Subject: Spot welding arm for our body lines

We build welding lines for suppliers of car bodies and install about 400 spot welding stations a year. We want a six-axis arm of our own for them, complete with its welding gun and the cables and hoses that feed it. We already have the controller and the weld cabinet.

The arm must reach 2.65 m from the centre of its column to the centre of its wrist. It must carry 220 kg, gun included, with the centre of gravity 300 mm ahead of the tool flange. It works three shifts, so the motors must hold that load in any pose without overheating. The base joint must turn 150° either way at 90°/s. Shoulder and elbow need 80°/s, and the wrist joints 100°/s. A taught weld must repeat within 0.3 mm.

The gun must press with 3.6 kN, open 130 mm at the tips and reach 400 mm in from a panel's edge. It takes ISO 5821 B 16 × 20 caps.

Our floor plates have eight M24 threads on an 800 mm circle, in four pairs 15° apart. The base must stand within 1,200 × 800 mm, and our lifting gear allows 1,600 kg for the whole arm. The tool flange must follow ISO 9409-1-160-11-M12, since some customers fit other guns. We supply 400 V for the drives, 500 V at 1 kHz for welding, 24 V, water at 4 bar, and air.

Expect spatter, dust and leaking water. Motors and gears must be sealed to IP67. Hoses and cables near the gun wear out, and a fitter should be able to change them in half an hour without disturbing the rest. Each joint's brake must also be releasable at the arm while the drives are off.

At this volume the arm, with gun and hoses, should cost us no more than €45,000 to make.

The designer's answer:

**What the joints have to hold**

The payload weighs 220 × 9.81 = 2,158 N. Stretched out level, its centre of gravity lies 2.97 m ahead of the shoulder axis, 1.84 m from the elbow axis and 0.65 m from the wrist centre. That makes 6.4, 4.0 and 1.4 kNm before the arm's own weight. I estimate that the links bring the shoulder to about 12.5 kNm and the elbow to 5.5 kNm. Three shifts mean that these static loads must stay below the motors' rated torque, not their peak.

**Taking weight off the shoulder**

One 38 Nm motor through a 241:1 reducer at 80% efficiency gives 7.3 kNm. That is far short of 12.5 kNm, so something must share the load. A counterweight half a metre behind the axis would need (12,500 − 7,300) / (9.81 × 0.5) = 1,060 kg, which uses up two thirds of the weight allowance. A gas cylinder is compact, but its charge must be watched for years.

I choose a spring cylinder on trunnions behind the column. Its rod pulls on a pin 235 mm from the shoulder axis. The rod is shortest with the arm upright, so leaning either way draws it out, by up to 250 mm. Three nested springs of 78 N/mm together start at 12 kN and end at 32 kN. At full forward lean the lever is 230 mm, which gives back 7.3 kNm. The worst remainder comes at part lean, about 7 kNm by my estimate of the link weights.

At full lean the springs reach about 900 MPa, where cold-coiled ones may take a set. So they are hot-coiled and then preset: before they are fitted, a press closes them solid, which takes them to about 1,000 MPa. Their fatigue life has still to be worked out for three shifts, since a full lean swings the stress by about 560 MPa. If it is too short, they need thicker wire and more coils, and so a larger cylinder.

**Column, shoulder and elbow drives**

The same 38 Nm, 3,650 rpm motor serves the three big joints, which keeps spares and cost down. Bought cycloidal reducers bring their own main bearings.

- Base: a 22:88 gear pair before a 50:1 hollow reducer makes 200:1. At 100°/s the motor turns 3,333 rpm. The hollow centre lets every cable rise through the column.
- Shoulder: 241:1 allows 90°/s at 3,615 rpm. Sixteen M16 screws hold the lower arm to the output.
- Elbow: 221:1 gives 38 × 221 × 0.8 = 6.7 kNm against about 5.5.

**Two wrist joints with room for cables**

Forearm roll and wrist bend each need about 1.5 kNm. Two more bought reducers would have the least play, but the cost aim speaks against them, and the roll joint needs a wide hole for cables. Instead both joints share one train of three spur stages, 112:1, made from the same gears. A 15 Nm motor gives 15 × 112.4 × 0.93 = 1.57 kNm. The roll joint keeps a 75 mm cable passage through its last wheel.

The price is backlash. The gears are hobbed and then case-hardened without grinding, so each mesh gets 0.04 modules of clearance. At the last wheel that is 0.16 mm on a 108 mm radius, or 1.5 mrad, and the faster meshes bring it to about 1.8 mrad. Eccentric sleeves round the shaft bearings let the fitter set each of the two slower meshes.

The tool joint has no cables through it. A compact 105:1 reducer with an 8 Nm motor gives 670 Nm, enough for the full payload 310 mm off the axis.

**Castings that carry the pull**

Base, frame, lower arm, forearm and wrist are hollow and curved, with reducer seats and cable ways inside. Welded boxes would need many plates, jigs and stress relief for each of 400 arms. Aluminium castings would be lighter, but at less than half the stiffness they would need much larger sections. I use ductile iron, sand-cast round cores, with 3 mm of stock on machined faces. Patterns are affordable at this volume, which serves the cost aim. The lower arm has 14 mm walls.

The base's feet stand on the diagonals, where the floor bolts are, and all supplies enter at the rear. This keeps it narrow. Gear covers are cast in A356. Sheet brackets and lids are laser-cut.

**A gun with its weight near the flange**

A C-shaped gun would put its drive in line with the electrodes and need only 3.6 kN. But the 8 kg drive would then hang 1.5 m from the wrist centre and stand in the way inside a body shell. I choose a scissor gun. The drive pushes the tail of a rocker on a 184 mm lever, and the tips are 734 mm from the pivot. It needs 3.6 × 734 / 184 = 14.4 kN, so I choose a bought 15 kN roller screw actuator.

The bought transformer sits between two 12 mm aluminium cheeks. The fixed arm is clamped between 2 mm phenolic sheets, and the rocker turns on a pin in phenolic bushes, so the weld current stays in its path. The arms are 7075-T6, nickel-plated for their current joints. The electrode holders are CuCr1Zr copper, 27.6 mm thick at the clamp with an 8 mm bore. There the tip force bends them to 3,600 × 73 / 2,050 = 128 MPa, against a yield of 350. The shroud is vacuum-formed ABS, because 400 pairs a year don't justify injection tools.

**Hoses that follow six joints**

Motor cables run inside the lower arm and through the forearm, and pass round the elbow outside. The weld cores, water, air and gun cables form a separate bundle, which rises through the column, arches over the balancer and climbs the lower arm in a conduit. Three of its four clamps swivel. In the other it slides, which spreads the twist of the elbow over a longer piece.

Under the elbow the bundle ends at a plate of plugs and hose couplings. From there a separate length passes through the forearm and round a 188 mm drum at the flange. Only that length needs changing when it wears.

A box on the frame holds a board with six brake buttons, fed by the standing 24 V. A guard plate keeps them from being pressed by accident.

**Putting it together**

The base receives its reducer, then the frame, shoulder drive and lower arm. Forearm and wrist are built on the bench and bolted on whole. The balancer is closed under a press, and a distance tool holds its rod out until the pin is in. The cables up to the motors and the elbow plate follow, then the gun with the separate length that feeds it. The bearing-carrying gear covers are reamed together with their housings and must stay with them.

**Check against the brief**

- Reach: met, 320 + 1,131 + 1,199 = 2,650 mm at 85° of lean.
- 220 kg held at rated torque: to be tested. It holds on estimated link weights, but narrowly: the shoulder needs about 7 of 7.3 kNm, roll and bend about 1.5 of 1.57 kNm. The bought reducers that the next point but two asks for raise the 1.57 to 1.8, but their weight must still be added at the shoulder. If that passes 7.3, a 270:1 reducer there would give 8.2 kNm and still 80°/s.
- Base joint: met, 170° either way at 100°/s, against 150° at 90°/s.
- Other speeds: met. Shoulder and elbow reach 90°/s against 80, and the slowest wrist joint 120°/s against 100.
- Repeat within 0.3 mm: to be tested where gravity holds the wrist gears to one side. Missed where it doesn't, as with the gun hanging straight down: 1.8 mrad at the bend joint moves the tips 2.7 mm. Before release, play-free bought reducers must replace the spur trains of roll and bend, the one for roll with the same 75 mm cable passage. At 80% efficiency they need about 150:1, which gives 15 × 150 × 0.8 = 1.8 kNm, and 120°/s at 3,000 rpm. Their seats in the forearm and wrist castings have still to be worked out, and so has the way the roll motor drives round the cables. The model still has the spur trains in both joints.
- Tip force: not shown. The drive's peak gives 3.7 kN, but pin friction and the rocker's weight must still be taken off; if under 3.6 remains, it needs a stronger actuator. It can hold about 2 kN continuously, so heat allows 3.6 for about 30% of the time.
- Opening: met, 153 mm against 130.
- Throat: met, about 450 mm at the rocker's nose against 400.
- Floor bolts, flange and caps: met. Eight holes on 800 mm in pairs 15° apart, eleven M12 and a dowel on 160 mm, and 16 × 20 caps on a 1:10 taper.
- Supplies: met, all connected at the rear of the base.
- Base: met, about 1,075 × 720 mm with its connectors, within 1,200 × 800.
- Mass: met, 1,380 kg of 1,600; gun and hoses are estimates.
- IP67 for motors and gears: to be tested. The board box is only splash-proof, and the cable ways and the gun are open.
- Spatter: open. The jaws' cooling hoses are bare polyurethane and need a spatter-proof sleeve.
- Hose change in half an hour: to be tested.
- Brake release: met, while the 24 V supply stands. The arm must be propped first, since a released joint can drop.
- €45,000: not costed. Shared motors and sand castings serve it, but the reducers for roll and bend will cost more than the spur trains. Quotes must settle it before release.

One more weak spot remains. With the elbow bent right over backward, the conduit bends to a radius of about 150 mm, where 240 is advised. This stays open: the last clamp or the conduit's length must change until it keeps 240 mm, or the elbow must bend back less, for which you set no figure.

design.py (build123d, millimetres) builds the pieces and their assembly, and ends with product, the parts list, where each made piece names the folder of its shop programs. Part 1 of 5:

FILE: design.py
"""Six-axis spot welding robot, reach 2.65 m, payload 220 kg, with spring balancer, dress pack and servo X gun."""

import functools
import math
from collections import defaultdict, namedtuple
from dataclasses import dataclass

from build123d import *


# ---------------------------------------------------------------- skeleton
SHOULDER_OUT, SHOULDER_HIGH = 320, 780
LOWER_ARM, ELBOW_OFFSET, FOREARM, FLANGE_OUT = 1135, 200, 1182.5, 350
POSE = {1: 5, 2: -37, 3: 32, 4: -8, 5: 0, 6: 0}
RANGE = {1: (-170, 170), 2: (-65, 85), 3: (-180, 70), 4: (-300, 300), 5: (-120, 120), 6: (-220, 220)}
SPEED = {1: 100, 2: 90, 3: 90, 4: 170, 5: 120, 6: 190}

BASE = Location()
FRAME = Rot(0, 0, POSE[1])
ARM = FRAME * Pos(SHOULDER_OUT, 0, SHOULDER_HIGH) * Rot(0, POSE[2], 0)
HOUSING = ARM * Pos(0, 0, LOWER_ARM) * Rot(0, POSE[3], 0)
WRIST = HOUSING * Pos(FOREARM, 0, ELBOW_OFFSET) * Rot(POSE[4], 0, 0)
TILT = WRIST * Rot(0, POSE[5], 0)
GUN = TILT * Pos(FLANGE_OUT, 0, 0) * Rot(POSE[6], 0, 0)

UP, DOWN, FRONT, REAR, LEFT, RIGHT = (0, 0, 1), (0, 0, -1), (1, 0, 0), (-1, 0, 0), (0, 1, 0), (0, -1, 0)
STOCK, DRAFT, BLEND = 3, 1.5, 8  # castings: machining stock, degrees, inside radius
LEAD_IN, PLAY, WIDE_PLAY = 0.5, 0.04, 0.2  # chamfer; small and large slip fits, on the diameter
SNUG, TIGHT, SHRUNK = 0.01, 0.04, 0.06  # interference of bearing rings, of press fits, and of fits joined warm
PITCH = {3: 0.5, 4: 0.7, 5: 0.8, 6: 1, 8: 1.25, 10: 1.5, 12: 1.75, 16: 2, 20: 2.5, 24: 3}
TAP_DRILL = {3: 2.5, 4: 3.3, 5: 4.2, 6: 5, 8: 6.8, 10: 8.5, 12: 10.2, 16: 14, 20: 17.5, 24: 21}
CLEAR = {3: 3.4, 4: 4.5, 5: 5.5, 6: 6.6, 8: 9, 10: 11, 12: 13.5, 16: 17.5, 20: 22}
CAP_HEAD = {3: (5.5, 2.5), 4: (7, 3), 5: (8.5, 4), 6: (10, 5), 8: (13, 6), 10: (16, 8), 12: (18, 10), 16: (24, 14), 20: (30, 17)}
WASHER = {6: (6.4, 12, 1.6), 12: (13, 24, 2.5)}
STANDING = (Align.CENTER, Align.CENTER, Align.MIN)
MIDDLE = [(0, 0)]


# ---------------------------------------------------------------- sketches
def polar(r, angle, centre=(0, 0)):
    return (centre[0] + r * math.cos(math.radians(angle)), centre[1] + r * math.sin(math.radians(angle)))


def ring(circle, count, start=0):
    return [polar(circle / 2, start + 360 * k / count) for k in range(count)]


def grid(wide, high, centre=(0, 0)):
    return [(centre[0] + i * wide / 2, centre[1] + j * high / 2) for i, j in ((-1, -1), (1, -1), (1, 1), (-1, 1))]


def facing(way, x=0, y=0, z=0, along=None):
    """A work plane through a point. Its x is the piece's x, or the piece's y on a face that looks along x."""
    return Plane((x, y, z), along or (LEFT if way in (FRONT, REAR) else FRONT), way)


def shifted(plane, x=0, y=0, z=0):
    return Plane(plane.location * Pos(x, y, z))


class Hull:
    """An outline like a belt laid anticlockwise round circles (x, y, r); a negative r is a hollow."""

    def __init__(self, *points):
        self.points = points

    def circles(self, inset):
        return [(x, y, r - inset) for x, y, r in self.points]

    def arcs(self, inset=0):
        """Start, middle, end, radius and sweep of each arc; straight lines join them."""
        circles, arcs = self.circles(inset), []
        normals = [math.degrees(math.atan2(b[1] - a[1], b[0] - a[0]) - math.acos((a[2] - b[2]) / math.dist(a[:2], b[:2])))
                   for a, b in zip(circles, circles[1:] + circles[:1])]
        for k, (x, y, r) in enumerate(circles):
            sweep = (normals[k] - normals[k - 1]) % 360 - 360 * (r < 0)
            arcs.append((*(polar(r, normals[k - 1] + sweep * f, (x, y)) for f in (0, 0.5, 1)), r, sweep))
        return arcs

    def face(self, inset=0):
        arcs, edges = self.arcs(inset), []
        for (start, middle, end, r, _), following in zip(arcs, arcs[1:] + arcs[:1]):
            edges += [Edge.make_three_point_arc(start, middle, end)] if r else []
            edges.append(Edge.make_line(end, following[0]))
        return Face(Wire(edges))

    def grown(self, by):
        return Hull(*self.circles(-by))

    def flipped(self):
        """As seen from the other side."""
        return type(self)(*[(x, -y, r) for x, y, r in self.points[::-1]])

    def spots(self, inset, count):
        """Evenly spaced places along the rim, from the middle of the first arc."""
        rim = self.face(inset).outer_wire()
        first = rim.param_at_point(self.arcs(inset)[0][1])
        return [(round(p.X, 1), round(p.Y, 1)) for p in (rim.position_at((first + k / count) % 1) for k in range(count))]


class Rounded(Hull):
    """An outline through corners (x, y, r), anticlockwise, each rounded by its r."""

    def circles(self, inset):
        corners, circles = [Vector(p[:2]) for p in self.points], []
        for k, (_, _, r) in enumerate(self.points):
            a, b = (corners[k] - corners[k - 1]).normalized(), (corners[(k + 1) % len(corners)] - corners[k]).normalized()
            r = r and (max(r - inset, 1) if a.cross(b).Z > 0 else min(-r - inset, -1))
            centre = corners[k] + Vector(-a.Y - b.Y, a.X + b.X) * ((inset + r) / (1 + a.dot(b)))
            circles.append((centre.X, centre.Y, r))
        return circles


def oblong(x0, x1, y0, y1, r):
    return Rounded((x0, y0, r), (x1, y0, r), (x1, y1, r), (x0, y1, r))


def square(side, r):
    return oblong(-side / 2, side / 2, -side / 2, side / 2, r)


def parted(x0, x1, y0, y1, r0, r1):
    """A rounded section that is widest at y = 0, the parting, with draft both ways."""
    low, high = (abs(y) * math.tan(math.radians(2 * DRAFT)) for y in (y0, y1))
    return Rounded((x0, 0, 0), (x0 + low, y0, r0), (x1 - low, y0, r0), (x1, 0, 0), (x1 - high, y1, r1), (x0 + high, y1, r1))


def half_section(points, on=Plane.XY):
    """Corners (radius, height, rounding), anticlockwise, to revolve about the normal of a plane."""
    return on.location * (Plane.XZ * Rounded(*[(*p, 0)[:3] for p in points]).face())


def spun(points, on=Plane.XY):
    return Solid.revolve(half_section(points, on), 360, Axis(on.origin, on.z_dir))


def disc(on, d, low, high):
    return Solid.make_cylinder(d / 2, high - low, on.offset(low))


def boss(on, d, deep, draft=2 * DRAFT):
    """A drafted round pad: its top lies on the plane."""
    return Solid.make_cone(d / 2 + deep * math.tan(math.radians(draft)), d / 2, deep, on.offset(-deep))


def slab(on, outline, high, low=0, edge=0, draft=DRAFT, inset=0):
    """An outline drawn up (and down) from its plane with draft, its far edges rounded."""
    levels = sorted({low, 0, high})
    solid = Solid.make_loft([(Pos(0, 0, z) * outline.face(inset + abs(z) * math.tan(math.radians(draft)))).outer_wire() for z in levels], ruled=True)
    if edge:
        rims = solid.edges().group_by(Axis.Z)
        solid = solid.fillet(edge, [*(rims[-1] if high else []), *(rims[0] if low else [])])
    return on.location * solid


def eased(rows, count):
    """Rows at even steps, on curves that pass through the given rows without overshooting."""
    rates = [[(v - u) / (b[0] - a[0]) for u, v in zip(a, b)] for a, b in zip(rows, rows[1:])]
    slopes = [rates[0], *([2 * p * q / (p + q) if p * q > 0 else 0 for p, q in zip(a, b)] for a, b in zip(rates, rates[1:])), rates[-1]]
    for i in range(count):
        s = rows[0][0] + (rows[-1][0] - rows[0][0]) * i / (count - 1)
        k = max(k for k in range(len(rates)) if rows[k][0] <= s)
        h = rows[k + 1][0] - rows[k][0]
        t = (s - rows[k][0]) / h
        yield [(1 + 2 * t) * (1 - t) ** 2 * a + t * (1 - t) ** 2 * h * p + t * t * (3 - 2 * t) * b + t * t * (t - 1) * h * q
               for a, b, p, q in zip(rows[k], rows[k + 1], slopes[k], slopes[k + 1])]


def flowing(*corners):
    """A smooth, flat section that follows a polygon from inside its corners; its three curves meet on one tangent."""
    corners = [Vector(p) for p in (corners[-1], *corners, *corners[:2])]
    points, ways = zip(*(((a + 4 * b + c) / 6, (c - a) / 2) for a, b, c in zip(corners, corners[1:], corners[2:])))
    ends = [k * (len(points) - 1) // 3 for k in range(4)]
    return Face(Wire([Edge.make_spline(points[i:k + 1], [ways[i], 0.99 * ways[k]], parameters=list(range(i, k + 1)), scale=False) for i, k in zip(ends, ends[1:])]))


@dataclass
class Turned:
    """A round piece along z from start: steps (diameter, up to z) outside and inside, with a lead-in on every outer corner."""

    start: float
    outside: list
    inside: list = ()
    lead: float = LEAD_IN

    def line(self, steps, sign):
        points, low = [], self.start
        for k, (d, high) in enumerate(steps):
            for z, way, other in ((low, 1, k - 1), (high, -1, k + 1)):
                rise = sign * (d - steps[other][0]) / 2 if 0 <= other < len(steps) else d
                lead = self.lead if rise > self.lead + 0.45 else rise
                corner = [(d / 2 - sign * lead, z), (d / 2, z + way * lead)] if d and rise > 0 else [(d / 2, z)]
                points += corner[::way]
            low = high
        return [p for k, p in enumerate(points) if not k or math.dist(p, points[k - 1]) > 1e-6]

    def section(self):
        return half_section(self.line(self.outside, 1) + self.line(self.inside or [(0, self.outside[-1][1])], -1)[::-1])


def washer(bore, outer, low, high):
    return half_section([(bore / 2, low), (outer / 2, low), (outer / 2, high), (bore / 2, high)])


@dataclass
class Teeth:
    """Involute spur teeth between two heights; one tooth points along x."""

    module: float
    count: int
    low: float
    high: float
    pressure: float = 25

    @property
    def backlash(self):
        return 0.02 * self.module  # off each gear of a pair

    @property
    def tip(self):
        return self.module * (self.count + 2)

    def centres(self, mate):
        return self.module * (self.count + mate.count) / 2

    def phase(self, mate, mate_phase, bearing):
        """The turn at which these teeth mesh with a mate, seen from which they lie at that bearing."""
        return bearing + 180 + (180 + (bearing - mate_phase) * mate.count) / self.count

    def gaps(self):
        pitch, pressure = self.module * self.count / 2, math.radians(self.pressure)
        base, root, tip = pitch * math.cos(pressure), pitch - 1.25 * self.module, self.tip / 2 + 0.1
        foot = max(base, root + 0.55 * self.module) if base > root else root
        involute = lambda a: math.tan(a) - a
        half = lambda r: math.degrees((math.pi * self.module / 2 - self.backlash) / (2 * pitch) + involute(pressure) - involute(math.acos(base / max(r, base))))
        radii, edges = [foot + (tip - foot) * f for f in (0, 0.12, 0.35, 0.65, 1)], []
        blend = math.degrees(0.6 * (foot - root) / root)  # the hob rounds a pinion's roots
        rounding = [(root, half(foot) + blend), (root + (foot - root) / 3, half(foot) + blend / 4), (foot, half(foot))]
        for k in range(self.count):
            a, b = 360 * k / self.count, 360 * (k + 1) / self.count
            for side in (-1, 1):
                edges.append(Edge.make_spline([Vector(polar(r, a + side * half(r))) for r in radii]))
                edges += [Edge.make_three_point_arc(*(polar(r, a + side * turn) for r, turn in rounding))] if blend else []
            edges += [Edge.make_line(polar(tip, a - half(tip)), polar(tip, a + half(tip))), Edge.make_line(polar(root, a + half(foot) + blend), polar(root, b - half(foot) - blend))]
        return Pos(0, 0, self.low) * Face(Wire.make_circle(tip + 2), [Wire(edges)])


# ---------------------------------------------------------------- machined features
@dataclass
class Bore:
    """A round seat about a plane's origin, or with no depth a round face. cored: what is open before; above: where the cut starts."""

    on: Plane
    d: float
    depth: float = 0
    cored: float = 0
    above: float = 0
    fit: bool = False

    def cutters(self):
        r = self.d / 2
        mouth = [(r, -LEAD_IN), (r + 2 * LEAD_IN, LEAD_IN), (0, LEAD_IN)] if self.fit and not self.above else [(r, self.above), (0, self.above)]
        return [spun([(0, -self.depth), (r, -self.depth), *mouth], self.on)]


@dataclass
class Pocket:
    """An outline sunk into a plane, or with no depth a flat face. band: only so much of its rim has metal."""

    on: Plane
    outline: Hull
    depth: float = 0
    above: float = 0
    band: float = 0

    def cutters(self):
        return [Solid.extrude(self.on.offset(-self.depth) * self.outline.face(), self.on.z_dir * (self.depth + self.above))]


@dataclass
class Holes:
    """Holes at spots of a plane: "drill", "ream", "flat" (a spot face or counterbore) or "tap" (d is the thread's)."""

    on: Plane
    spots: list
    d: float
    depth: float
    kind: str = "drill"
    above: float = 0
    pitch: float = 0
    angle: float = 140

    @property
    def drill(self):
        return self.d - 0.2 if self.kind == "ream" else self.d if self.kind != "tap" else self.d - self.pitch if self.pitch else TAP_DRILL[self.d]

    @property
    def drilled(self):
        return self.depth + (3 * (self.pitch or PITCH[self.d]) if self.kind == "tap" else 1 if self.kind == "ream" else 0)

    @property
    def point(self):
        return 0 if self.kind == "flat" else self.drill / 2 / math.tan(math.radians(self.angle / 2))

    def cutters(self):
        r, core = self.d / 2, self.drill / 2
        step = [(core, -self.drilled), (core, -self.depth) if self.kind == "tap" else (r, -self.drilled)] if core < r else []
        hole = spun([(0, -self.drilled - self.point), *step, *[(r, -self.depth)] * (self.kind != "ream"), (r, self.above), (0, self.above)])
        return [place * hole for place in self.places()]

    def places(self, z=0):
        return [self.on.location * Pos(x, y, z) for x, y in self.spots]


def tapped(on, spots, size, depth, above=0, pitch=0):
    return Holes(on, spots, size, depth, "tap", above, pitch)


def passing(on, spots, size, depth, above=0):
    return Holes(on, spots, CLEAR[size], depth + 1, above=above)


def spot_faces(holes, d, above):
    return Holes(holes.on, holes.spots, d, 0, "flat", above)


def faced(on, d, cored=0):
    return Bore(on, d, cored=cored, above=STOCK + 1)


def seat(on, d, depth, cored=None, above=0):
    return Bore(on, d, depth, d - 2 * STOCK if cored is None else cored, above, fit=True)


def bearing_seat(on, bearing, depth, cored):
    return seat(on, bearing.outer - SNUG, depth, cored)


def dowel_hole(on, spot, d):
    """For one half of a dowel that is twice as long as it is thick."""
    return Holes(on, [spot], d, d, "ream")


SLOT_PLAY = 1


def dowel_slot(on, spot, d, depth=0):
    """Beside a spigot a dowel only sets the turn: its seat is long toward the centre."""
    return Pocket(shifted(on, *spot), Hull((-SLOT_PLAY, 0, d / 2), (SLOT_PLAY, 0, d / 2)), depth or d + 1)


def gauge_seat(way, x=0, y=0, z=0):
    """Each axis has one on either side; a gauge with two pins enters both only at the axis's zero"""
    return Holes(facing(way, x, y, z), MIDDLE, 8, 8, "ream", above=2)


def cutters(features):
    return [solid for feature in features for solid in feature.cutters()]


# ---------------------------------------------------------------- standard parts
# Socket screws are of class 12.9. All screws are set with locking compound, which also seals those that go through a wall.
@functools.cache
def make_screw(size, length):
    head, key = CAP_HEAD[size]
    with BuildPart() as screw:
        revolve(half_section([(0, -length), (0.45 * size, -length), (size / 2, size / 20 - length), (size / 2, 0), (head / 2, 0),
                              (head / 2, 0.9 * size), (head / 2 - size / 10, size), (0, size)]), Axis.Z)
        with BuildSketch(Plane.XY.offset(size)):
            RegularPolygon(key / 2, 6, major_radius=False)
        extrude(amount=-0.55 * size, mode=Mode.SUBTRACT)
    return screw.part


@functools.cache
def make_ring(bore, outer, high):
    """A plain bush, dowel, seal, bearing ring or coil spring."""
    with BuildPart() as plain:
        revolve(washer(bore, outer, 0, high), Axis.Z)
    return plain.part


def make_hexagon(bore, flats, high):
    with BuildPart() as nut:
        with BuildSketch():
            RegularPolygon(flats / 2, 6, major_radius=False)
            Circle(bore / 2, mode=Mode.SUBTRACT)
        extrude(amount=high)
    return nut.part


def make_turned(shape, features=(), teeth=None):
    with BuildPart() as piece:
        revolve(shape.section(), Axis.Z)
        if features:
            add(cutters(features), mode=Mode.SUBTRACT)
        if teeth:
            extrude(teeth.gaps(), teeth.high - teeth.low, UP, mode=Mode.SUBTRACT)
    return piece.part


def make_plate(outline, thick, features=()):
    with BuildPart() as plate:
        extrude(outline.face(), thick)
        if features:
            add(cutters(features), mode=Mode.SUBTRACT)
    return plate.part


Bearing = namedtuple("Bearing", "bore outer wide")
MAIN_BEARING, NOSE_BEARING = Bearing(130, 165, 18), Bearing(130, 180, 32)
SHAFT_BEARING, EYE_BEARING, PIVOT_BEARING = Bearing(20, 47, 14), Bearing(45, 85, 28), Bearing(30, 47, 17)


def make_inner_ring(b):
    return make_ring(b.bore, (b.bore + b.outer) / 2 - 0.1, b.wide)


def make_outer_ring(b):
    return make_ring((b.bore + b.outer) / 2, b.outer, b.wide)


def make_lip_seal(bore, outer, wide):
    r, rim = bore / 2, outer / 2
    with BuildPart() as seal:
        revolve(half_section([(r + 1, 0), (rim, 0), (rim, wide), (rim - 2, wide), (rim - 2, 2), (r + 3, 2), (r + 2.5, wide - 1), (r, wide - 1), (r, wide - 3)]), Axis.Z)
    return seal.part


CORD, GROOVE_DEEP, GROOVE_WIDE, O_RING_OVER = 3, 2.4, 4, 6  # an O-ring's bore is so much over its spigot


def round_spigot(spigot):
    return round(spigot) + O_RING_OVER, CORD


def make_o_ring(bore, cord):
    with BuildPart() as o_ring:
        Torus((bore + cord) / 2, cord / 2)
    return o_ring.part


def o_ring_groove(spigot):
    middle = round(spigot) + O_RING_OVER + CORD
    return washer(middle - GROOVE_WIDE, middle + GROOVE_WIDE, 0, GROOVE_DEEP)


OIL_PLUG, OIL_PLUG_PITCH, OIL_PLUG_LONG = 16, 1.5, 12  # DIN 908 M16 x 1.5


def make_oil_plug():
    with BuildPart() as plug:
        revolve(Turned(-OIL_PLUG_LONG, [(OIL_PLUG, 0), (21, 3)]).section(), Axis.Z)
        with BuildSketch(Plane.XY.offset(3)):
            RegularPolygon(4, 6, major_radius=False)
        extrude(amount=-7.5, mode=Mode.SUBTRACT)
    return plug.part


def oil_ports(on, spots, depth):
    return tapped(on, spots, OIL_PLUG, depth, pitch=OIL_PLUG_PITCH)


GREASE_NIPPLE_D = 6  # thread, major diameter
GREASE_NIPPLE_DEEP = 5.5  # length of the thread
GREASE_NIPPLE_AF = 7  # hexagon, across flats
GREASE_NIPPLE_BODY = 3  # height of the hexagon
GREASE_NIPPLE_ANGLE = 0  # the head's lean from the thread's axis
GREASE_NIPPLE_Z = 3  # height at which the head's axis leaves the thread's
GREASE_NIPPLE_OUT = 0  # along the head's axis to its foot
GREASE_NIPPLE_HEAD = 6.5  # diameter of the head's bead, which the coupler grips


def make_grease_nipple_nipple():
    lean = math.radians(GREASE_NIPPLE_ANGLE)
    along = (math.sin(lean), 0, math.cos(lean))
    with BuildPart() as nipple:
        Cylinder(GREASE_NIPPLE_D / 2, GREASE_NIPPLE_DEEP, align=(Align.CENTER, Align.CENTER, Align.MAX))
        chamfer(nipple.edges().group_by(Axis.Z)[0], 0.6)
        with BuildSketch():
            RegularPolygon(GREASE_NIPPLE_AF / 2, 6, major_radius=False, rotation=30)  # a flat faces +x
        extrude(amount=GREASE_NIPPLE_BODY)
        with BuildSketch(Plane(origin=(0, 0, GREASE_NIPPLE_Z), x_dir=(along[2], 0, -along[0]), z_dir=(0, -1, 0))):  # half the head
            f = GREASE_NIPPLE_OUT
            Polygon((0, 0), (3, 0), (3, f), (2.45, f + 1.4), (2.45, f + 2.8), (GREASE_NIPPLE_HEAD / 2, f + 3.8), (GREASE_NIPPLE_HEAD / 2, f + 4.9), (1.6, f + 7.5), (0, f + 7.5), align=None)
        revolve(axis=Axis((0, 0, GREASE_NIPPLE_Z), along))
        with Locations(Plane(origin=(0, 0, GREASE_NIPPLE_Z), x_dir=(along[2], 0, -along[0]), z_dir=along).offset(GREASE_NIPPLE_OUT + 7.5)):
            Cylinder(1, 1, mode=Mode.SUBTRACT)
            with Locations((0, 0, -0.9)):
                Sphere(0.9)  # the ball that closes it
        with Locations((0, 0, -GREASE_NIPPLE_DEEP)):
            Cylinder(1.25, GREASE_NIPPLE_DEEP + GREASE_NIPPLE_Z, align=(Align.CENTER, Align.CENTER, Align.MIN), mode=Mode.SUBTRACT)
    return nipple.part


FLANGED_BUSH_BORE = 16  # shaft diameter
FLANGED_BUSH_OD = 18  # housing bore
FLANGED_BUSH_L = 12  # length in all, flange included
FLANGED_BUSH_FLANGE = 24  # flange diameter
FLANGED_BUSH_T = 1  # flange thickness
FLANGED_BUSH_CH = 0.8  # length of the lead-in outside


def make_flanged_bush_bush():
    with BuildPart() as bush:
        with Locations((0, 0, FLANGED_BUSH_T - FLANGED_BUSH_L)):
            Cylinder(FLANGED_BUSH_OD / 2, FLANGED_BUSH_L, align=(Align.CENTER, Align.CENTER, Align.MIN))
        chamfer(bush.edges().filter_by(GeomType.CIRCLE).sort_by(Axis.Z)[0], FLANGED_BUSH_CH, FLANGED_BUSH_CH * math.tan(math.radians(30)), reference=bush.faces().filter_by(GeomType.CYLINDER)[0])
        Cylinder(FLANGED_BUSH_FLANGE / 2, FLANGED_BUSH_T, align=(Align.CENTER, Align.CENTER, Align.MIN))
        Cylinder(FLANGED_BUSH_BORE / 2, 3 * FLANGED_BUSH_L, mode=Mode.SUBTRACT)
        rims = bush.edges().filter_by(GeomType.CIRCLE)
        chamfer(rims.group_by(Axis.Z)[-1].sort_by(SortBy.RADIUS)[0], 0.3 * FLANGED_BUSH_T)
        fillet(rims.group_by(Axis.Z)[-1].sort_by(SortBy.RADIUS)[-1], 0.2 * FLANGED_BUSH_T)
    return bush.part


CLIP_BAND, CLIP_WIDE, CLIP_TAB = 2, 16, 12


@dataclass
class Clip:
    """A rubber-lined P-clip on a plane, for a bundle along that plane's x."""

    on: Plane
    d: float

    @property
    def hole(self):
        return tapped(self.on, [(0, self.d / 2 + CLIP_TAB)], 6, 11, above=1)

    @property
    def eye(self):
        return self.on.location * Pos(0, 0, self.d / 2 + CLIP_BAND)


@functools.cache
def make_clip(d):
    with BuildPart() as clip:
        with BuildSketch(Plane.YZ):
            Rectangle(d / 2 + CLIP_TAB + 8, CLIP_BAND, align=Align.MIN)
            with Locations((0, d / 2 + CLIP_BAND)):
                Circle(d / 2 + CLIP_BAND - 0.1)
                Circle(d / 2, mode=Mode.SUBTRACT)
        extrude(amount=CLIP_WIDE / 2, both=True)
        with Locations((0, d / 2 + CLIP_TAB)):
            Hole(CLEAR[6] / 2)
    return clip.part


# ---------------------------------------------------------------- servo motors: flange on z = 0, body above
Motor = namedtuple("Motor", "side long stator gap stack spigot circle screw shaft socket rated peak rpm amps grams")
LARGE_MOTOR = Motor(174, 230, 158, 114, 154, 114.3, 200, 12, 35, 22, 38, 90, 3650, 23, 24000)
MEDIUM_MOTOR = Motor(130, 200, 118, 84, 134, 110, 145, 8, 32, 20, 15, 45, 3200, 8, 11500)
SMALL_MOTOR = Motor(100, 190, 88, 58, 124, 80, 115, 6, 22, 14, 8, 24, 3400, 4.5, 6500)
MOTOR_FLANGE, MOTOR_NOSE, MOTOR_CAP, SHANK = 14, 5, 0.85, 30  # the cap starts at that share of the length
COIL_HEAD = 6  # tooth coils stand so far out of the laminations
MOTOR_WALL, MOTOR_THREAD = 29, 19  # under a large motor: its screw holes end short of the oil
SOCKET_BACK, SOCKET_APART, SOCKET_HIGH = 13, 0.17, 2  # the second as a share of the side


def motor_holes(m, on, depth):
    return tapped(on, ring(m.circle, 4, 45), m.screw, depth)


def motor_socket(m, side):
    """The mouth of the power (1) or resolver (-1) socket."""
    return facing(FRONT, m.side / 2, side * SOCKET_APART * m.side, m.long - SOCKET_BACK)


def make_motor(m):
    with BuildPart() as motor:
        with BuildSketch():
            Rectangle(m.side, m.side)
            Circle(m.circle / 2 + 1.25 * m.screw, mode=Mode.INTERSECT)
        extrude(amount=MOTOR_CAP * m.long)
        chamfer(motor.edges().group_by(Axis.Z)[-1], 2)
        add(slab(Plane.XY.offset(MOTOR_CAP * m.long - 4), oblong(-0.32 * m.side, m.side / 2 - SOCKET_HIGH, -0.32 * m.side, 0.32 * m.side, 4), (1 - MOTOR_CAP) * m.long + 4, edge=2, draft=0))
        with BuildSketch(Plane.XY.offset(2 * MOTOR_FLANGE)):  # the stack lies back between the end shields
            Rectangle(m.side + 2, m.side + 2)
            Rectangle(m.side - 6, m.side - 6, mode=Mode.SUBTRACT)
        extrude(amount=MOTOR_CAP * m.long - 4 * MOTOR_FLANGE, mode=Mode.SUBTRACT)
        with BuildSketch(Plane.XY.offset(MOTOR_FLANGE)):  # flutes for the screws
            with PolarLocations(m.circle / 2 + 1.3 * m.screw, 4, 45):
                RectangleRounded(4 * m.screw, 4 * m.screw, m.screw, rotation=45)
        extrude(amount=m.long, mode=Mode.SUBTRACT)
        add(disc(Plane.XY, m.spigot - PLAY, -MOTOR_NOSE, 0))
        add([disc(Plane.XY, m.stator, MOTOR_FLANGE + 2, 0.83 * m.long), disc(Plane.XY, m.shaft + 30, 20, m.long - 6),
             disc(Plane.XY, m.shaft + 0.1, -MOTOR_NOSE, 20)], mode=Mode.SUBTRACT)
        revolve(o_ring_groove(m.spigot), Axis.Z, mode=Mode.SUBTRACT)
        add(passing(Plane.XY.offset(MOTOR_FLANGE), ring(m.circle, 4, 45), m.screw, MOTOR_FLANGE).cutters(), mode=Mode.SUBTRACT)
        add([disc(motor_socket(m, side), 20, -SOCKET_HIGH - 1, 0) for side in (1, -1)])
    return motor.part


def make_stator(m):
    with BuildPart() as stator:
        revolve(Turned(20, [(m.stator - 8, 20 + COIL_HEAD), (m.stator, m.stack - COIL_HEAD), (m.stator - 8, m.stack)], [(m.gap, m.stack)], 1).section(), Axis.Z)
    return stator.part


def make_rotor(m):
    with BuildPart() as rotor:
        revolve(Turned(-MOTOR_NOSE, [(m.shaft, 20 + COIL_HEAD), (m.gap - 1.5, m.stack - COIL_HEAD), (m.shaft, m.long - 8)],
                       [(m.socket, SHANK), (0, m.long - 8)]).section(), Axis.Z)
    return rotor.part


def make_brake(m):
    with BuildPart() as brake:
        revolve(Turned(m.stack + 3, [(m.stator, m.stack + 13), (0.7 * m.side, 0.82 * m.long)], [(m.shaft + 0.1, 0.82 * m.long)]).section(), Axis.Z)
    return brake.part


def make_resolver(m):
    with BuildPart() as resolver:
        revolve(washer(m.shaft + 0.6, m.shaft + 30, m.long - 28, m.long - 6), Axis.Z)
    return resolver.part


# ---------------------------------------------------------------- cycloidal reducers: case flange on z = 0, output above
Reducer = namedtuple("Reducer", "flange thick bolts screw spigot deep output high out_bolts out_screw dowel ratio peak grams")  # peak: Nm in starts and stops; grams: case, output, bearing, input
DECK_ANGLES, FLANGE_RING = [45, 60, *range(120, 360, 15)], ring(80, 12)
REDUCER_1 = Reducer(510, 25, ring(480, 24), 12, 440, 90, 420, 62, [polar(185, a) for a in DECK_ANGLES], 16, (185, 0), 50, 12250, (18500, 84000, 1100, 6800))
REDUCER_2 = Reducer(410, 25, ring(384, 32), 12, 340, 26, 290, 90, ring(236, 16, 11.25), 16, (118, 0), 241, 17500, (18000, 52000, 780, 300))
REDUCER_3 = Reducer(325, 25, ring(298, 20), 12, 260, 40, 200, 75, ring(132, 12, 15), 20, (85, 0), 221, 12250, (14500, 20000, 550, 290))
REDUCER_6 = Reducer(196, 15, ring(176, 12, 15), 8, 150, 38, 120, 35, FLANGE_RING[1:], 12, FLANGE_RING[0], 105, 2000, (3900, 4200, 340, 180))
REDUCER_DOWEL, HUB_DOWEL = 12, 10
OUTPUT_RIM, OUTPUT_RIM_HIGH = 450, 20  # on reducer 1, with the O-ring that closes the frame's gear room
DRAIN_WAY, DRAIN_UNDER = (*polar(1, -12), 0), 65
DRAIN_PORT = oil_ports(facing(DRAIN_WAY, z=-DRAIN_UNDER, along=UP).offset(REDUCER_1.spigot / 2 - 1), MIDDLE, 10)  # of reducer 1
WRIST_OIL = [tapped(facing(way, z=REDUCER_6.thick / 2).offset(REDUCER_6.flange / 2 - 1), MIDDLE, 8, 9, pitch=1) for way in (LEFT, RIGHT)]  # of reducer 6
HOLLOW, HOLLOW_HUB, HOLLOW_PILOT, HOLLOW_BOLTS = 128, 200, 150, ring(176, 8)  # the input of reducer 1
RACE, SUN, SPUR_WIDE, FLANGE_PILOT = 12, 30, 12, 40


def back_wall(r):
    """Reducer 6 is closed behind, and carries its motor."""
    return 14 if r is REDUCER_6 else 0


def race_heights(r):
    return (back_wall(r) + 4 - r.deep, r.thick - RACE - 3)


def make_reducer_case(r):
    with BuildPart() as case:
        revolve(Turned(-r.deep, [(r.spigot - PLAY, 0), (r.flange, r.thick)], lead=1).section(), Axis.Z)
        add(disc(Plane.XY, r.output + 1, back_wall(r) - r.deep, r.thick), mode=Mode.SUBTRACT)
        add([disc(Plane.XY, r.output + 1.5 * RACE, z, z + RACE) for z in race_heights(r)], mode=Mode.SUBTRACT)
        revolve(o_ring_groove(r.spigot), Axis.Z, mode=Mode.SUBTRACT)
        add(passing(Plane.XY.offset(r.thick), r.bolts, r.screw, r.thick).cutters(), mode=Mode.SUBTRACT)
        if back_wall(r):
            back = facing(DOWN, z=-r.deep)
            add(cutters([Bore(back, SMALL_MOTOR.spigot, back_wall(r)), motor_holes(SMALL_MOTOR, back, back_wall(r))]), mode=Mode.SUBTRACT)
            add(cutters([cut for port in WRIST_OIL for cut in (spot_faces(port, 12.5, 2), port, Holes(port.on, MIDDLE, 4, 30))]), mode=Mode.SUBTRACT)
        if r is REDUCER_1:
            add(cutters([spot_faces(DRAIN_PORT, 28, 2), DRAIN_PORT]), mode=Mode.SUBTRACT)
    return case.part


def make_reducer_bearing(r):
    return make_ring(r.output + PLAY, r.output + 1.5 * RACE, RACE)


def output_holes(r):
    return tapped(Plane.XY.offset(r.high), r.out_bolts, r.out_screw, 2 * r.out_screw)


def make_reducer_output(r):
    low = back_wall(r) + 1 - r.deep
    with BuildPart() as carrier:
        if r is REDUCER_1:
            revolve(Turned(low, [(r.output - PLAY, r.high - OUTPUT_RIM_HIGH), (OUTPUT_RIM - PLAY, r.high)], [(HOLLOW, r.high - 40), (HOLLOW_HUB + 0.1, r.high)], 1).section(), Axis.Z)
            revolve(Pos(0, 0, r.high - GROOVE_DEEP) * o_ring_groove(r.output), Axis.Z, mode=Mode.SUBTRACT)
        else:
            revolve(Turned(low, [(r.output - PLAY, r.high)], [(r.output - 16, low + SPUR_WIDE + 2), (SUN / 2 + WIDE_PLAY, low + 30), (0, r.high)], 1).section(), Axis.Z)
            spur = (r.output - 20 - SUN) / 4
            with Locations((0, 0, low + 1)), PolarLocations(SUN / 2 + spur + 0.2, 2):  # spur gears of the crank shafts
                Cylinder(spur, SPUR_WIDE + 1, align=STANDING)
        if r is REDUCER_6:
            add(disc(Plane.XY, FLANGE_PILOT - PLAY, r.high, r.high + 6))
        add(cutters([output_holes(r), dowel_hole(Plane.XY.offset(r.high), r.dowel, REDUCER_DOWEL)]), mode=Mode.SUBTRACT)
    return carrier.part


def make_input_gear(r, m, motor_at):
    """Its shank is pressed into the shaft of a motor that stands motor_at behind the case flange."""
    low, nose = back_wall(r) + 1 - r.deep, MOTOR_NOSE - motor_at
    return make_turned(Turned(nose - SHANK, [(m.socket + TIGHT, nose), (SUN, low + SPUR_WIDE + 1), (SUN / 2, low + 28)]))


HOLLOW_FACE = REDUCER_1.high + 4
HOLLOW_HOLES = tapped(Plane.XY.offset(HOLLOW_FACE), HOLLOW_BOLTS, 8, 16)


def make_hollow_input():
    return make_turned(Turned(REDUCER_1.high - 39.95, [(HOLLOW_HUB, HOLLOW_FACE), (HOLLOW_PILOT - PLAY, HOLLOW_FACE + 20)], [(HOLLOW + 2, HOLLOW_FACE + 20)]), [HOLLOW_HOLES])


def case_holes(r, on):
    return tapped(on, r.bolts, r.screw, 1.5 * r.screw + 5)


# ---------------------------------------------------------------- gears
# With no gear grinder in the shop, each mesh is hobbed for 0.04 modules of backlash, which leaves room for the quench
CENTRE_TEETH, SLEW_TEETH = Teeth(3, 88, 0, 28), Teeth(3, 22, 33, 63)
CENTRE_WHEEL = Turned(0, [(CENTRE_TEETH.tip, CENTRE_TEETH.high)], [(HOLLOW_PILOT, 18), (220, CENTRE_TEETH.high)])
CENTRE_WHEEL_HOLES = passing(Plane.XY.offset(18), HOLLOW_BOLTS, 8, 18)
SLEW_PINION = Turned(MOTOR_NOSE - SHANK, [(LARGE_MOTOR.socket + TIGHT, MOTOR_NOSE), (35, SLEW_TEETH.low), (SLEW_TEETH.tip, SLEW_TEETH.high)])

# Axes 4 and 5 share one train of three spur stages. Heights count from the motor's flange toward the cover.
GEAR_FLOOR, GEAR_JOINT, GEAR_ROOF, GEAR_CROWN = 25, 84, 101, 122
HUB_END, HUB_BORE, HUB_CIRCLE, HUB_COLLAR = -5, 85, 107, 145
HUB_PIN, *HUB_BOLTS = ring(HUB_CIRCLE, 14)
HUB_CAP = 10  # a sealing end cap shuts the hub of axis 5, the cable sleeve that of axis 4; both hubs are bolted up with flange sealant
WHEEL_SEAT, KEY_WIDE, KEY_HIGH, KEY_LONG, KEY_SUNK = 38, 10, 8, 18, 5  # DIN 6885 A 10 x 8
MOTOR_TEETH, FIRST_TEETH = Teeth(1.25, 19, 28, 50), Teeth(1.25, 117, 29, 49)
FAST_TEETH, SECOND_TEETH = Teeth(2.5, 15, 76, 100), Teeth(2.5, 71, 77, 99)
SLOW_TEETH, OUTPUT_TEETH = Teeth(4, 14, 27, 75), Teeth(4, 54, 27, 75)
STAGES = [(OUTPUT_TEETH, SLOW_TEETH), (SECOND_TEETH, FAST_TEETH), (FIRST_TEETH, MOTOR_TEETH)]
TRAIN_RATIO = math.prod(wheel.count / pinion.count for wheel, pinion in STAGES)
TRAIN_PEAK = 2600  # Nm in starts and stops: 1350 MPa on the output teeth's flanks, 400 at their roots
END_FLOAT, SHIM = 0.3, 1  # play of each shaft between its roller bearings; the shim sets a pair of main bearings' preload, and is picked from several thicknesses
JOURNAL, MAIN_JOURNAL = SHAFT_BEARING.bore + 0.01, MAIN_BEARING.bore + 0.02  # k5
SHAFT_START, SHAFT_END = GEAR_FLOOR - SHAFT_BEARING.wide, GEAR_ROOF + SHAFT_BEARING.wide
RING_SHOULDER = 27
MOTOR_PINION = Turned(MOTOR_NOSE - SHANK, [(MEDIUM_MOTOR.socket + TIGHT, MOTOR_TEETH.low), (MOTOR_TEETH.tip, MOTOR_TEETH.high)])
FAST_SHAFT = Turned(SHAFT_START, [(JOURNAL, GEAR_FLOOR), (RING_SHOULDER, FIRST_TEETH.low - 1), (WHEEL_SEAT + SHRUNK, FIRST_TEETH.high),
                                  (FAST_TEETH.tip, FAST_TEETH.high), (RING_SHOULDER, GEAR_ROOF), (JOURNAL, SHAFT_END)])
FAST_NECK = (31, FIRST_TEETH.high + 5, FAST_TEETH.low)  # the hob runs out here
SLOW_SHAFT = Turned(SHAFT_START, [(JOURNAL, GEAR_FLOOR), (RING_SHOULDER, SLOW_TEETH.low), (SLOW_TEETH.tip, SLOW_TEETH.high), (45, SECOND_TEETH.low),
                                  (WHEEL_SEAT + SHRUNK, SECOND_TEETH.high + 0.5), (RING_SHOULDER, GEAR_ROOF), (JOURNAL, SHAFT_END)])
# Each shaft runs in two eccentric sleeves, which are pressed in at the turn that gives its mesh the right backlash.
ECCENTRIC, ECCENTRIC_SEAT = 0.15, 55
ECCENTRIC_SLEEVE = Turned(0, [(ECCENTRIC_SEAT + TIGHT, SHAFT_BEARING.wide)], [(SHAFT_BEARING.outer - 0.5, SHAFT_BEARING.wide)], 0.8)
ECCENTRIC_BORE = Bore(facing(UP, ECCENTRIC, 0, SHAFT_BEARING.wide), SHAFT_BEARING.outer - SNUG, SHAFT_BEARING.wide)
FIRST_WHEEL, SECOND_WHEEL = (Turned(t.low, [(t.tip, t.high)], [(WHEEL_SEAT, t.high)]) for t in (FIRST_TEETH, SECOND_TEETH))
KEYWAY_TOP = WHEEL_SEAT / 2 + 3.3
HUB_WEB, SHIM_BORE = 45, MAIN_BEARING.bore + 0.5
OUTPUT_WHEEL = Turned(HUB_END, [(MAIN_JOURNAL, GEAR_FLOOR + SHIM), (HUB_COLLAR, OUTPUT_TEETH.low), (OUTPUT_TEETH.tip, OUTPUT_TEETH.high)],
                      [(HUB_BORE, HUB_WEB), (178, OUTPUT_TEETH.high)])
OUTPUT_WHEEL_HOLES = passing(Plane.XY.offset(HUB_WEB), HUB_BOLTS, 10, HUB_WEB - HUB_END)
OUTPUT_WHEEL_CUTS = [OUTPUT_WHEEL_HOLES, dowel_hole(facing(DOWN, z=HUB_END), HUB_PIN, HUB_DOWEL)]
TRUNNION_WEB, TRUNNION_END, TRUNNION_SEAL = 20, 39, (HUB_COLLAR, MAIN_BEARING.outer, 12)  # its bearing is packed with grease between two seals
TRUNNION = Turned(HUB_END, [(MAIN_JOURNAL, GEAR_FLOOR + SHIM), (HUB_COLLAR, TRUNNION_END)], [(HUB_BORE, TRUNNION_END)], 1)
TRUNNION_HOLES = passing(Plane.XY.offset(TRUNNION_WEB), ring(HUB_CIRCLE, 10), 10, TRUNNION_WEB - HUB_END)
TRUNNION_CUTS = [spot_faces(TRUNNION_HOLES, 17, TRUNNION_END - TRUNNION_WEB), TRUNNION_HOLES]
CABLE_SLEEVE = Turned(HUB_END - 20, [(HUB_BORE + 2 * TIGHT, GEAR_CROWN + 6)], [(HUB_BORE - 6, GEAR_CROWN + 6)], 1)
SLEEVE_BORE, SLEEVE_MOUTH = CABLE_SLEEVE.inside[0]
SLEEVE_GROMMET = Turned(-16, [(SLEEVE_BORE + 0.5, 0), (HUB_BORE + 4, 4)], [(SLEEVE_BORE - 4, 4)], 1)


def train(turn, bearings):
    """Centre and turn of the slow shaft, the fast shaft and the motor, each at its bearing from the one before."""
    centre, shafts = (0, 0), []
    for (wheel, pinion), bearing in zip(STAGES, bearings):
        centre, turn = polar(wheel.centres(pinion), bearing, centre), pinion.phase(wheel, turn, bearing)
        shafts.append((centre, turn))
    return shafts


BEARINGS = {4: (50, -20, -85), 5: (180, 180, 180)}
TRAIN_4, TRAIN_5 = (train(-POSE[n], BEARINGS[n]) for n in (4, 5))
ECCENTRICS = {n: [(polar(ECCENTRIC, bearing + 90, centre), bearing - 90) for (centre, _), bearing in zip(shafts[:2], BEARINGS[n])] for n, shafts in ((4, TRAIN_4), (5, TRAIN_5))}
SHAFT_SPOTS = {n: [centre for centre, _ in sleeves] for n, sleeves in ECCENTRICS.items()}
KEY = Hull((-(KEY_LONG - KEY_WIDE) / 2, 0, KEY_WIDE / 2), ((KEY_LONG - KEY_WIDE) / 2, 0, KEY_WIDE / 2))


def key_seat(teeth):
    return Pocket(facing(FRONT, WHEEL_SEAT / 2, 0, (teeth.low + teeth.high) / 2, UP), KEY, KEY_SUNK, above=1)


def make_keyed_wheel(shape, teeth):
    with BuildPart() as wheel:
        add(make_turned(shape, teeth=teeth))
        with Locations((KEYWAY_TOP / 2, 0, teeth.low)):
            Box(KEYWAY_TOP, KEY_WIDE, teeth.high - teeth.low, align=STANDING, mode=Mode.SUBTRACT)
    return wheel.part


def make_centre_wheel():
    return make_turned(CENTRE_WHEEL, [CENTRE_WHEEL_HOLES], CENTRE_TEETH)


def make_slew_pinion():
    return make_turned(SLEW_PINION, teeth=SLEW_TEETH)


def make_motor_pinion():
    return make_turned(MOTOR_PINION, teeth=MOTOR_TEETH)


def make_first_wheel():
    return make_keyed_wheel(FIRST_WHEEL, FIRST_TEETH)


def make_fast_shaft():
    with BuildPart() as shaft:
        add(make_turned(FAST_SHAFT, [key_seat(FIRST_TEETH)], FAST_TEETH))
        revolve(washer(FAST_NECK[0], 2 * FAST_TEETH.tip, *FAST_NECK[1:]), Axis.Z, mode=Mode.SUBTRACT)
    return shaft.part


def make_second_wheel():
    return make_keyed_wheel(SECOND_WHEEL, SECOND_TEETH)


def make_slow_shaft():
    return make_turned(SLOW_SHAFT, [key_seat(SECOND_TEETH)], SLOW_TEETH)


def make_output_wheel():
    return make_turned(OUTPUT_WHEEL, OUTPUT_WHEEL_CUTS, OUTPUT_TEETH)


def make_eccentric_sleeve():
    return make_turned(ECCENTRIC_SLEEVE, [ECCENTRIC_BORE])


def make_bearing_shim():
    return make_ring(SHIM_BORE, HUB_COLLAR, SHIM)


def make_trunnion():
    return make_turned(TRUNNION, TRUNNION_CUTS)


def make_cable_sleeve():
    return make_turned(CABLE_SLEEVE)


def shaft_seats(on, centres):
    """Blind seats for the two shafts' sleeves, relieved under the bearings' inner rings."""
    return [cut for x, y in centres for cut in (seat(shifted(on, x, y), ECCENTRIC_SEAT, SHAFT_BEARING.wide, 0), Bore(shifted(on, x, y, -SHAFT_BEARING.wide), 38, 1))]


MAIN_SEAL = (MAIN_BEARING.bore, 150, GEAR_FLOOR - MAIN_BEARING.wide)
MAIN_CORED = MAIN_SEAL[1] - 2 * STOCK


def main_seats(gears, top=GEAR_FLOOR):
    """The seats of a main bearing and of the lip seal behind it."""
    return [bearing_seat(gears.offset(top), MAIN_BEARING, top - MAIN_SEAL[2], MAIN_CORED), seat(gears.offset(MAIN_SEAL[2]), MAIN_SEAL[1], MAIN_SEAL[2] + 1)]


def wheel_room(gears):
    """Wall and floor are skimmed round the output wheel."""
    return Bore(gears.offset(GEAR_JOINT), OUTPUT_TEETH.tip + 9, GEAR_JOINT - GEAR_FLOOR, MAIN_CORED)


# ---------------------------------------------------------------- end stops of axes 2 and 3
# A lug on the lower arm meets a polyurethane block a degree beyond the range; a cast abutment backs the block.
OVERRUN, STRIKER_HALF, STRIKER_GAP, DAMPER_HALF, DAMPER_THICK, DAMPER_HIGH = 1, 28, 6, 26, 30, 28
DAMPER_BACK = STRIKER_HALF + DAMPER_THICK
STRIKER, DAMPER = oblong(-DAMPER_HALF, DAMPER_HALF, -STRIKER_HALF, STRIKER_HALF, 6), oblong(-DAMPER_HALF, DAMPER_HALF, -DAMPER_THICK / 2, DAMPER_THICK / 2, 3)
ABUTMENT = Rounded((-31, DAMPER_BACK - STOCK, 4), (28, DAMPER_BACK - STOCK, 4), (22, 84, 30), (-6, 124, 14), (-52, 112, 10))
DAMPER_PAD, DAMPER_SEAT = oblong(-34, 27, STRIKER_HALF - 2, DAMPER_BACK + 6, 5), oblong(-42, 36, STRIKER_HALF - 8, DAMPER_BACK, 9)
DAMPER_HOLES = passing(Plane.XY.offset(DAMPER_HIGH - 7), [(-14, 0), (14, 0)], 6, DAMPER_HIGH)


@dataclass
class Stop:
    """on: on the reducer's face, where the lug stands as it meets the block, with x outward; side: 1 or -1, where in y the block lies."""

    on: Plane
    side: int

    def handed(self, outline):
        return outline if self.side > 0 else outline.flipped()

    @property
    def holes(self):
        return tapped(shifted(self.on, y=self.side * (DAMPER_BACK - DAMPER_THICK / 2)), DAMPER_HOLES.spots, 6, 12)

    def cuts(self):
        return [Pocket(self.on, self.handed(DAMPER_SEAT), above=100), self.holes]

    def cast(self):
        return [slab(self.on, self.handed(ABUTMENT), DAMPER_HIGH, -30, edge=3), slab(self.on, self.handed(DAMPER_PAD), STOCK, -24)]


def stop_at(face, radius, angle, side):
    """angle: where the lug stands at that end of the range."""
    return Stop(Plane(face.location * Rot(0, 0, angle + side * OVERRUN) * Pos(radius, 0)), side)


def make_damper():
    return make_plate(DAMPER, DAMPER_HIGH, [spot_faces(DAMPER_HOLES, 11, 7), DAMPER_HOLES])


# ---------------------------------------------------------------- base
BASE_TOP, BASE_SEAT, BASE_FLOOR, FOOT_HIGH = 303, 250, 22, 50
BASE_WALL = [(0, -STOCK), (326, -STOCK), (322, 122, 12), (305, 136, 8), (302, 196, 16), (284, 216, 16), (281, BASE_TOP, 5), (0, BASE_TOP)]
BASE_HOLLOW = [(0, -30), (148, -30), (150, -STOCK), (150, BASE_FLOOR), (305, BASE_FLOOR, 12), (303, 105, 12), (272, 135, 12), (266, 218, 12), (217, 218),
               (217, BASE_SEAT + STOCK), (261, BASE_SEAT + STOCK, 3), (262, BASE_TOP), (260, BASE_TOP + 30), (0, BASE_TOP + 30)]
FOOT = Rounded((270, -110, 5), (402, -107, 40), (509, 0, 64), (402, 107, 40), (270, 110, 5))
FOOT_BACK, FOOT_BACK_HIGH, FOOT_ANGLES = oblong(250, 340, -102, 102, 16), 146, (45, 135, 225, 315)
ANCHOR_CIRCLE, ANCHOR_APART = 800, 15  # eight M24 floor bolts
FLUTES, FLUTE_APART, FLUTE_CIRCLE = 34, 10, 632  # the wall stays full at the drain
TUNNEL_END, TUNNEL_HALF, TUNNEL_HIGH, TUNNEL_WALL = -638, 180, 204, 22
STOP_ANGLE, STOP_RADIUS = 20, 312
STOP_LUG = [(-STOCK, 376, 50), (130, 371, 44), (292, 330, 26)]  # height, reach, half width
STOP_LUG_HOLLOW = Rounded((240, 26, 12), (352, 26, 12), (349, 130, 20), (332, 200, 12), (240, 200, 12))
BASE_FACE, BASE_SOLE = facing(UP, z=BASE_SEAT), facing(DOWN)
HATCH, HATCH_SUNK, HATCH_THICK = 350, 10, 3
HATCH_HOLES = tapped(BASE_SOLE.offset(-HATCH_SUNK), ring(326, 6), 6, 15)
PANEL = facing(REAR, TUNNEL_END, 0, TUNNEL_HIGH / 2)
PANEL_HOLES = tapped(PANEL, [*grid(330, 120), *grid(160, 180)], 6, 14)
DRAIN = tapped(facing(DRAIN_WAY, z=BASE_SEAT - DRAIN_UNDER, along=UP).offset(303.5), MIDDLE, 36, 42, pitch=1.5)  # behind its cap ends the drain pipe of reducer 1
DRAIN_PIPE, DRAIN_STUD, DRAIN_CAP = 66, 8, 12  # lengths
GUIDE_BOLTS = ring(152, 4, 45)
TUNNEL_GUIDE = tapped(facing(REAR, -335, 0, TUNNEL_HIGH / 2), GUIDE_BOLTS, 6, 10, above=1)  # on two posts; these screws and the earth screw face the panel
EARTH_HOLE = tapped(facing(REAR, -500, -140, 44), MIDDLE, 6, 12, above=1)
FOOT_TOP = facing(UP, z=FOOT_HIGH)
ANCHORS = Holes(BASE_SOLE, [polar(ANCHOR_CIRCLE / 2, a + s * ANCHOR_APART / 2) for a in FOOT_ANGLES for s in (-1, 1)], 30, FOOT_HIGH + 0.5, "flat")
FOOT_PINS = Holes(FOOT_TOP, [polar(464, a + 1) for a in FOOT_ANGLES], 9, FOOT_HIGH + STOCK + 1)
BASE_CUTS = [
    Pocket(BASE_SOLE, oblong(-720, 400, -400, 400, 40), above=STOCK), Bore(BASE_SOLE, HATCH + 2, HATCH_SUNK, 300), HATCH_HOLES,
    faced(BASE_FACE, REDUCER_1.flange + 4, 434), seat(BASE_FACE, REDUCER_1.spigot, 34), case_holes(REDUCER_1, BASE_FACE),
    Holes(FOOT_TOP.offset(-2), ANCHORS.spots, 50, 0, "flat", 3), ANCHORS,
    Holes(BASE_SOLE, [polar(ANCHOR_CIRCLE / 2, a) for a in FOOT_ANGLES], 32, FOOT_HIGH + 0.5, "flat"),  # guide sleeves
    tapped(FOOT_TOP, [polar(444, a - 2.5) for a in FOOT_ANGLES], 16, 30),
]
BASE_JIG = [PANEL_HOLES, DRAIN, TUNNEL_GUIDE, EARTH_HOLE, gauge_seat(LEFT, 0, 282, 284)]

@functools.cache
def base_skin():
    sole = Plane.XY.offset(-STOCK)
    with BuildPart() as skin:
        revolve(half_section(BASE_WALL), Axis.Z)
        add([slab(sole.rotated((0, 0, angle)), FOOT_BACK, FOOT_BACK_HIGH, edge=10, draft=3) for angle in FOOT_ANGLES])
        fillet(skin.edges(Select.NEW), BLEND)
        with Locations((0, 0, 150)), PolarLocations(FLUTE_CIRCLE / 2, FLUTES, FLUTE_APART / 2, FLUTES * FLUTE_APART):
            Cone(19, 27, 72, align=STANDING, mode=Mode.SUBTRACT)
        add([slab(sole.rotated((0, 0, angle)), FOOT, FOOT_HIGH + STOCK, edge=6) for angle in FOOT_ANGLES])
        loft([Rot(0, 0, STOP_ANGLE) * Pos(0, 0, z) * oblong(264, reach, -half, half, 12).face() for z, reach, half in STOP_LUG], ruled=True)
        add(boss(facing(UP, *polar(332, STOP_ANGLE + 9), 118), 24, 118 + STOCK))  # fills the cleft between lug and foot
        add(slab(sole, oblong(TUNNEL_END - 40, -200, -TUNNEL_HALF, TUNNEL_HALF, 24), TUNNEL_HIGH + STOCK, edge=14, draft=1))
        add(slab(sole, oblong(-365, -300, -215, 215, 4), FOOT_HIGH))  # webs between tunnel and rear feet
        extrude(PANEL * square(400, 1).face(), 50, mode=Mode.SUBTRACT)
    return skin.part


@functools.cache
def base_room():
    wide, high = TUNNEL_HALF - TUNNEL_WALL - 2, TUNNEL_HIGH / 2 - BASE_FLOOR
    with BuildPart() as room:
        revolve(half_section(BASE_HOLLOW), Axis.Z)
        add(Rot(0, 0, STOP_ANGLE) * slab(Plane.XZ, STOP_LUG_HOLLOW, 22, -22, edge=8))
        extrude(PANEL.offset(20) * oblong(-wide, wide, -high, high, 14).face(), -450)
        extrude(PANEL.offset(-24) * oblong(-wide - 8, wide + 8, -high - 9, high, 14).face(), -406)
        for u, _ in GUIDE_BOLTS[:2]:
            extrude(Pos(TUNNEL_GUIDE.on.origin.X, u) * oblong(0, 22, -12, 12, 4).face(), TUNNEL_HIGH, mode=Mode.SUBTRACT)
        extrude(EARTH_HOLE.on * oblong(-35, 16, -16, 35, 8).face(), -22, mode=Mode.SUBTRACT)
    return room.part


def make_base():
    with BuildPart() as base:
        add(base_skin())
        add(base_room(), mode=Mode.SUBTRACT)
        add(cutters([*BASE_CUTS, *BASE_JIG, FOOT_PINS]), mode=Mode.SUBTRACT)
    return base.part


def make_drain_pipe():
    with BuildPart() as pipe:
        add(make_hexagon(10, 22, DRAIN_PIPE))
        revolve(washer(10, OIL_PLUG, -DRAIN_STUD, 0), Axis.Z)
        add(disc(Plane.XY, OIL_PLUG, DRAIN_PIPE - OIL_PLUG_LONG - 3, DRAIN_PIPE), mode=Mode.SUBTRACT)
    return pipe.part


# ---------------------------------------------------------------- frame
BALANCER_Y, PIVOT_X, PIVOT_Z, CRANK = -110, -430, 618, 235
CRANK_ANGLE = math.degrees(math.atan2(PIVOT_Z - SHOULDER_HIGH, PIVOT_X - SHOULDER_OUT))  # the rod is shortest with the arm upright
SHOULDER = (SHOULDER_OUT, SHOULDER_HIGH)
DECK_SEAT = BASE_SEAT + REDUCER_1.high
DECK_RIM, DECK_FLOOR, DECK_TOP, GEAR_ROOM = DECK_SEAT - 4, 366, 415, 349
DECK, DECK_DRAFT, DECK_EDGE, DECK_WALL = Hull((0, 0, 287), (-256, 40, 104), (-256, -96, 104)), 4, 34, 19
DECK_WELL = [(0, DECK_FLOOR), (216, DECK_FLOOR, 16), (232, DECK_TOP + 10), (0, DECK_TOP + 10)]
DECK_HUB = [(0, 280), (230, 280), (235, 350, 20), (250, DECK_TOP), (0, DECK_TOP)]  # round it the rim is cored from below
MOTOR_BAY = Rounded((-180, 430, 1), (-104, 376, 20), (104, 376, 20), (180, 430, 1))  # the rim dips under motor 1
STRIKER_RADIUS, STRIKER_ANGLE = 240, CRANK_ANGLE + 17  # the lug stands clear of the crank pin
CHEEK = [(0, -57), (120, -57, 60), (221, -46, 28), (222, -2, 3), (0, -2)]
CHEEK_LUG = Hull((SHOULDER_OUT - 20, 930, 80), (*polar(CRANK, 97, SHOULDER), 36), (*polar(CRANK, 113, SHOULDER), 40))
PEDESTAL = [  # z, rear, near flank, far flank, belly, x and y of the rib's crest, prow
    (312, 100, -50, 150, 214, 196, -178, 270), (376, 103, -36, 152, 268, 264, -146, 312), (440, 106, -8, 140, 318, 334, -118, 370), (504, 108, 8, 120, 366, 402, -92, 426),
    (568, 110, 8, 94, 414, 452, -68, 480), (632, 112, 8, 66, 452, 486, -48, 518), (696, 114, 8, 46, 470, 500, -40, 532), (760, 116, 8, 34, 474, 502, -38, 534)]
RIB_TOP = Rounded((472, 648, 2), (600, 648, 2), (600, 800, 2), (472, 800, 2))
PEDESTAL_HOLLOW = [(372, 120, -14, 104, 222, 250), (434, 123, 9, 116, 292, 338), (496, 126, 24, 104, 340, 394), (558, 128, 26, 80, 384, 440)]  # z, rear, near, far, belly, prow
CORE_WINDOW = facing(LEFT, 250, 130, 462)
NEAR_ARM = [  # step, x and z of the lower edge, x and z of the upper edge, y from and to
    (0, 70, 318, 70, 345, -270, -240), (1, -50, 320, -25, 402, -290, -232), (2, -185, 352, -140, 452, -298, -238), (3, -335, 410, -260, 505, -299, -260),
    (4, -425, 505, -338, 568, -299, -263), (5, -466, 598, -394, 642, -299, -263)]
FAR_ARM = [(0, -335, 345, -240, 345, 6, 104), (1, -346, 420, -232, 430, 26, 90), (2, -384, 480, -238, 548, 41, 80), (3, -424, 530, -300, 630, 43, 79), (4, -452, 584, -420, 660, 43, 79)]
PIVOT_EYE, ARM_BLEND, PEDESTAL_BLEND = 112, 24, 16
ARM_GAP, ARM_THICK, PIVOT_GAP = 153, 36, 145
NEAR_ARM_Y, FAR_ARM_Y = BALANCER_Y - ARM_GAP - ARM_THICK, BALANCER_Y + ARM_GAP + ARM_THICK
BOX_FACE, BOX, BOX_WALL = facing(LEFT, -338, 165, 478), oblong(-128, 128, -88, 88, 28), 16  # board box
BOX_FLOOR = BOX_FACE.offset(FAR_ARM_Y - 12 - BOX_FACE.origin.Y)
BOX_HOLES = tapped(BOX_FACE, BOX.spots(BOX_WALL / 2, 8), 6, 14)
BOX_ENTRY = Holes(facing(FRONT, -208, 126, 505), MIDDLE, 36, 24, above=4)
DECK_FACE, DECK_SOLE = facing(UP, z=DECK_FLOOR), facing(DOWN, z=DECK_RIM)
MOTOR_1 = facing(UP, 0, CENTRE_TEETH.centres(SLEW_TEETH), GEAR_ROOM + MOTOR_WALL)
SHOULDER_FACE, MOTOR_2 = facing(RIGHT, SHOULDER_OUT, 0, SHOULDER_HIGH), facing(LEFT, SHOULDER_OUT, REDUCER_2.deep + 5 + MOTOR_WALL, SHOULDER_HIGH, REAR)
SHOULDER_STOPS = [stop_at(SHOULDER_FACE, STRIKER_RADIUS, STRIKER_ANGLE - q, side) for q, side in zip(RANGE[2], (1, -1))]
LARGE_PAD = square(LARGE_MOTOR.side + 6, 20)
DECK_HOLES = passing(DECK_FACE.offset(-8), REDUCER_1.out_bolts, 16, DECK_FLOOR - 8 - DECK_SEAT)
TUBE_SEAT, TUBE_SEAL, TUBE_SEAL_AT = 132, 123, 200
PROTECTION_TUBE = Turned(170, [(HOLLOW - 2 * WIDE_PLAY, GEAR_ROOM - 2), (TUBE_SEAT + 2 * TIGHT, DECK_FLOOR - 2)], [(118, DECK_FLOOR - 2)], 1)
GUIDE_HOLES = tapped(DECK_FACE.offset(-2), GUIDE_BOLTS, 6, 8)
STOP_SEAT = seat(facing(DOWN, *polar(STOP_RADIUS, STOP_ANGLE + 180), DECK_RIM), 36, 41, 0)
STOP_PIN = Turned(1 - STOP_SEAT.depth, [(STOP_SEAT.d + SHRUNK, 0), (40, 30)], lead=1)
PIVOT_FACES = [facing(RIGHT, PIVOT_X, NEAR_ARM_Y - 2, PIVOT_Z), facing(LEFT, PIVOT_X, FAR_ARM_Y + 2, PIVOT_Z)]
PIVOT_PIN_D, PIVOT_BOLTS = 40, ring(62, 4, 45)
GUARD_FACE = facing(RIGHT, y=NEAR_ARM_Y - 2)
GUARD_HOLES = tapped(GUARD_FACE, [(-335, 440), (-352, 510), (-285, 490)], 10, 20)
FRAME_OIL = [oil_ports(MOTOR_2.offset(-14), [(-140, 0), (0, -140)], 20), oil_ports(DECK_FACE.offset(-1), [(-80, -80)], 20)]
FRAME_CLIPS = {"pedestal": Clip(facing(LEFT, 215, 122, 540, (1, 0, 1)), 16)}
HOSE_PAD = facing(LEFT, -338, FAR_ARM_Y + 4, 602)
HOSE_PAD_HOLES = tapped(HOSE_PAD, [(-18, 0), (18, 0)], 6, 12, above=1)
DECK_PAD = facing(UP, 112, -226, DECK_TOP + 4)
DECK_PAD_HOLES = tapped(DECK_PAD, [(-13, 0), (13, 0)], 6, 12, above=1)
EYE_AT = polar(CRANK, CRANK_ANGLE - POSE[2], SHOULDER)
PIN_PORT, PIN_PORT_D = facing(LEFT, EYE_AT[0], 84, EYE_AT[1]), 58  # the crank pin is pressed in through here
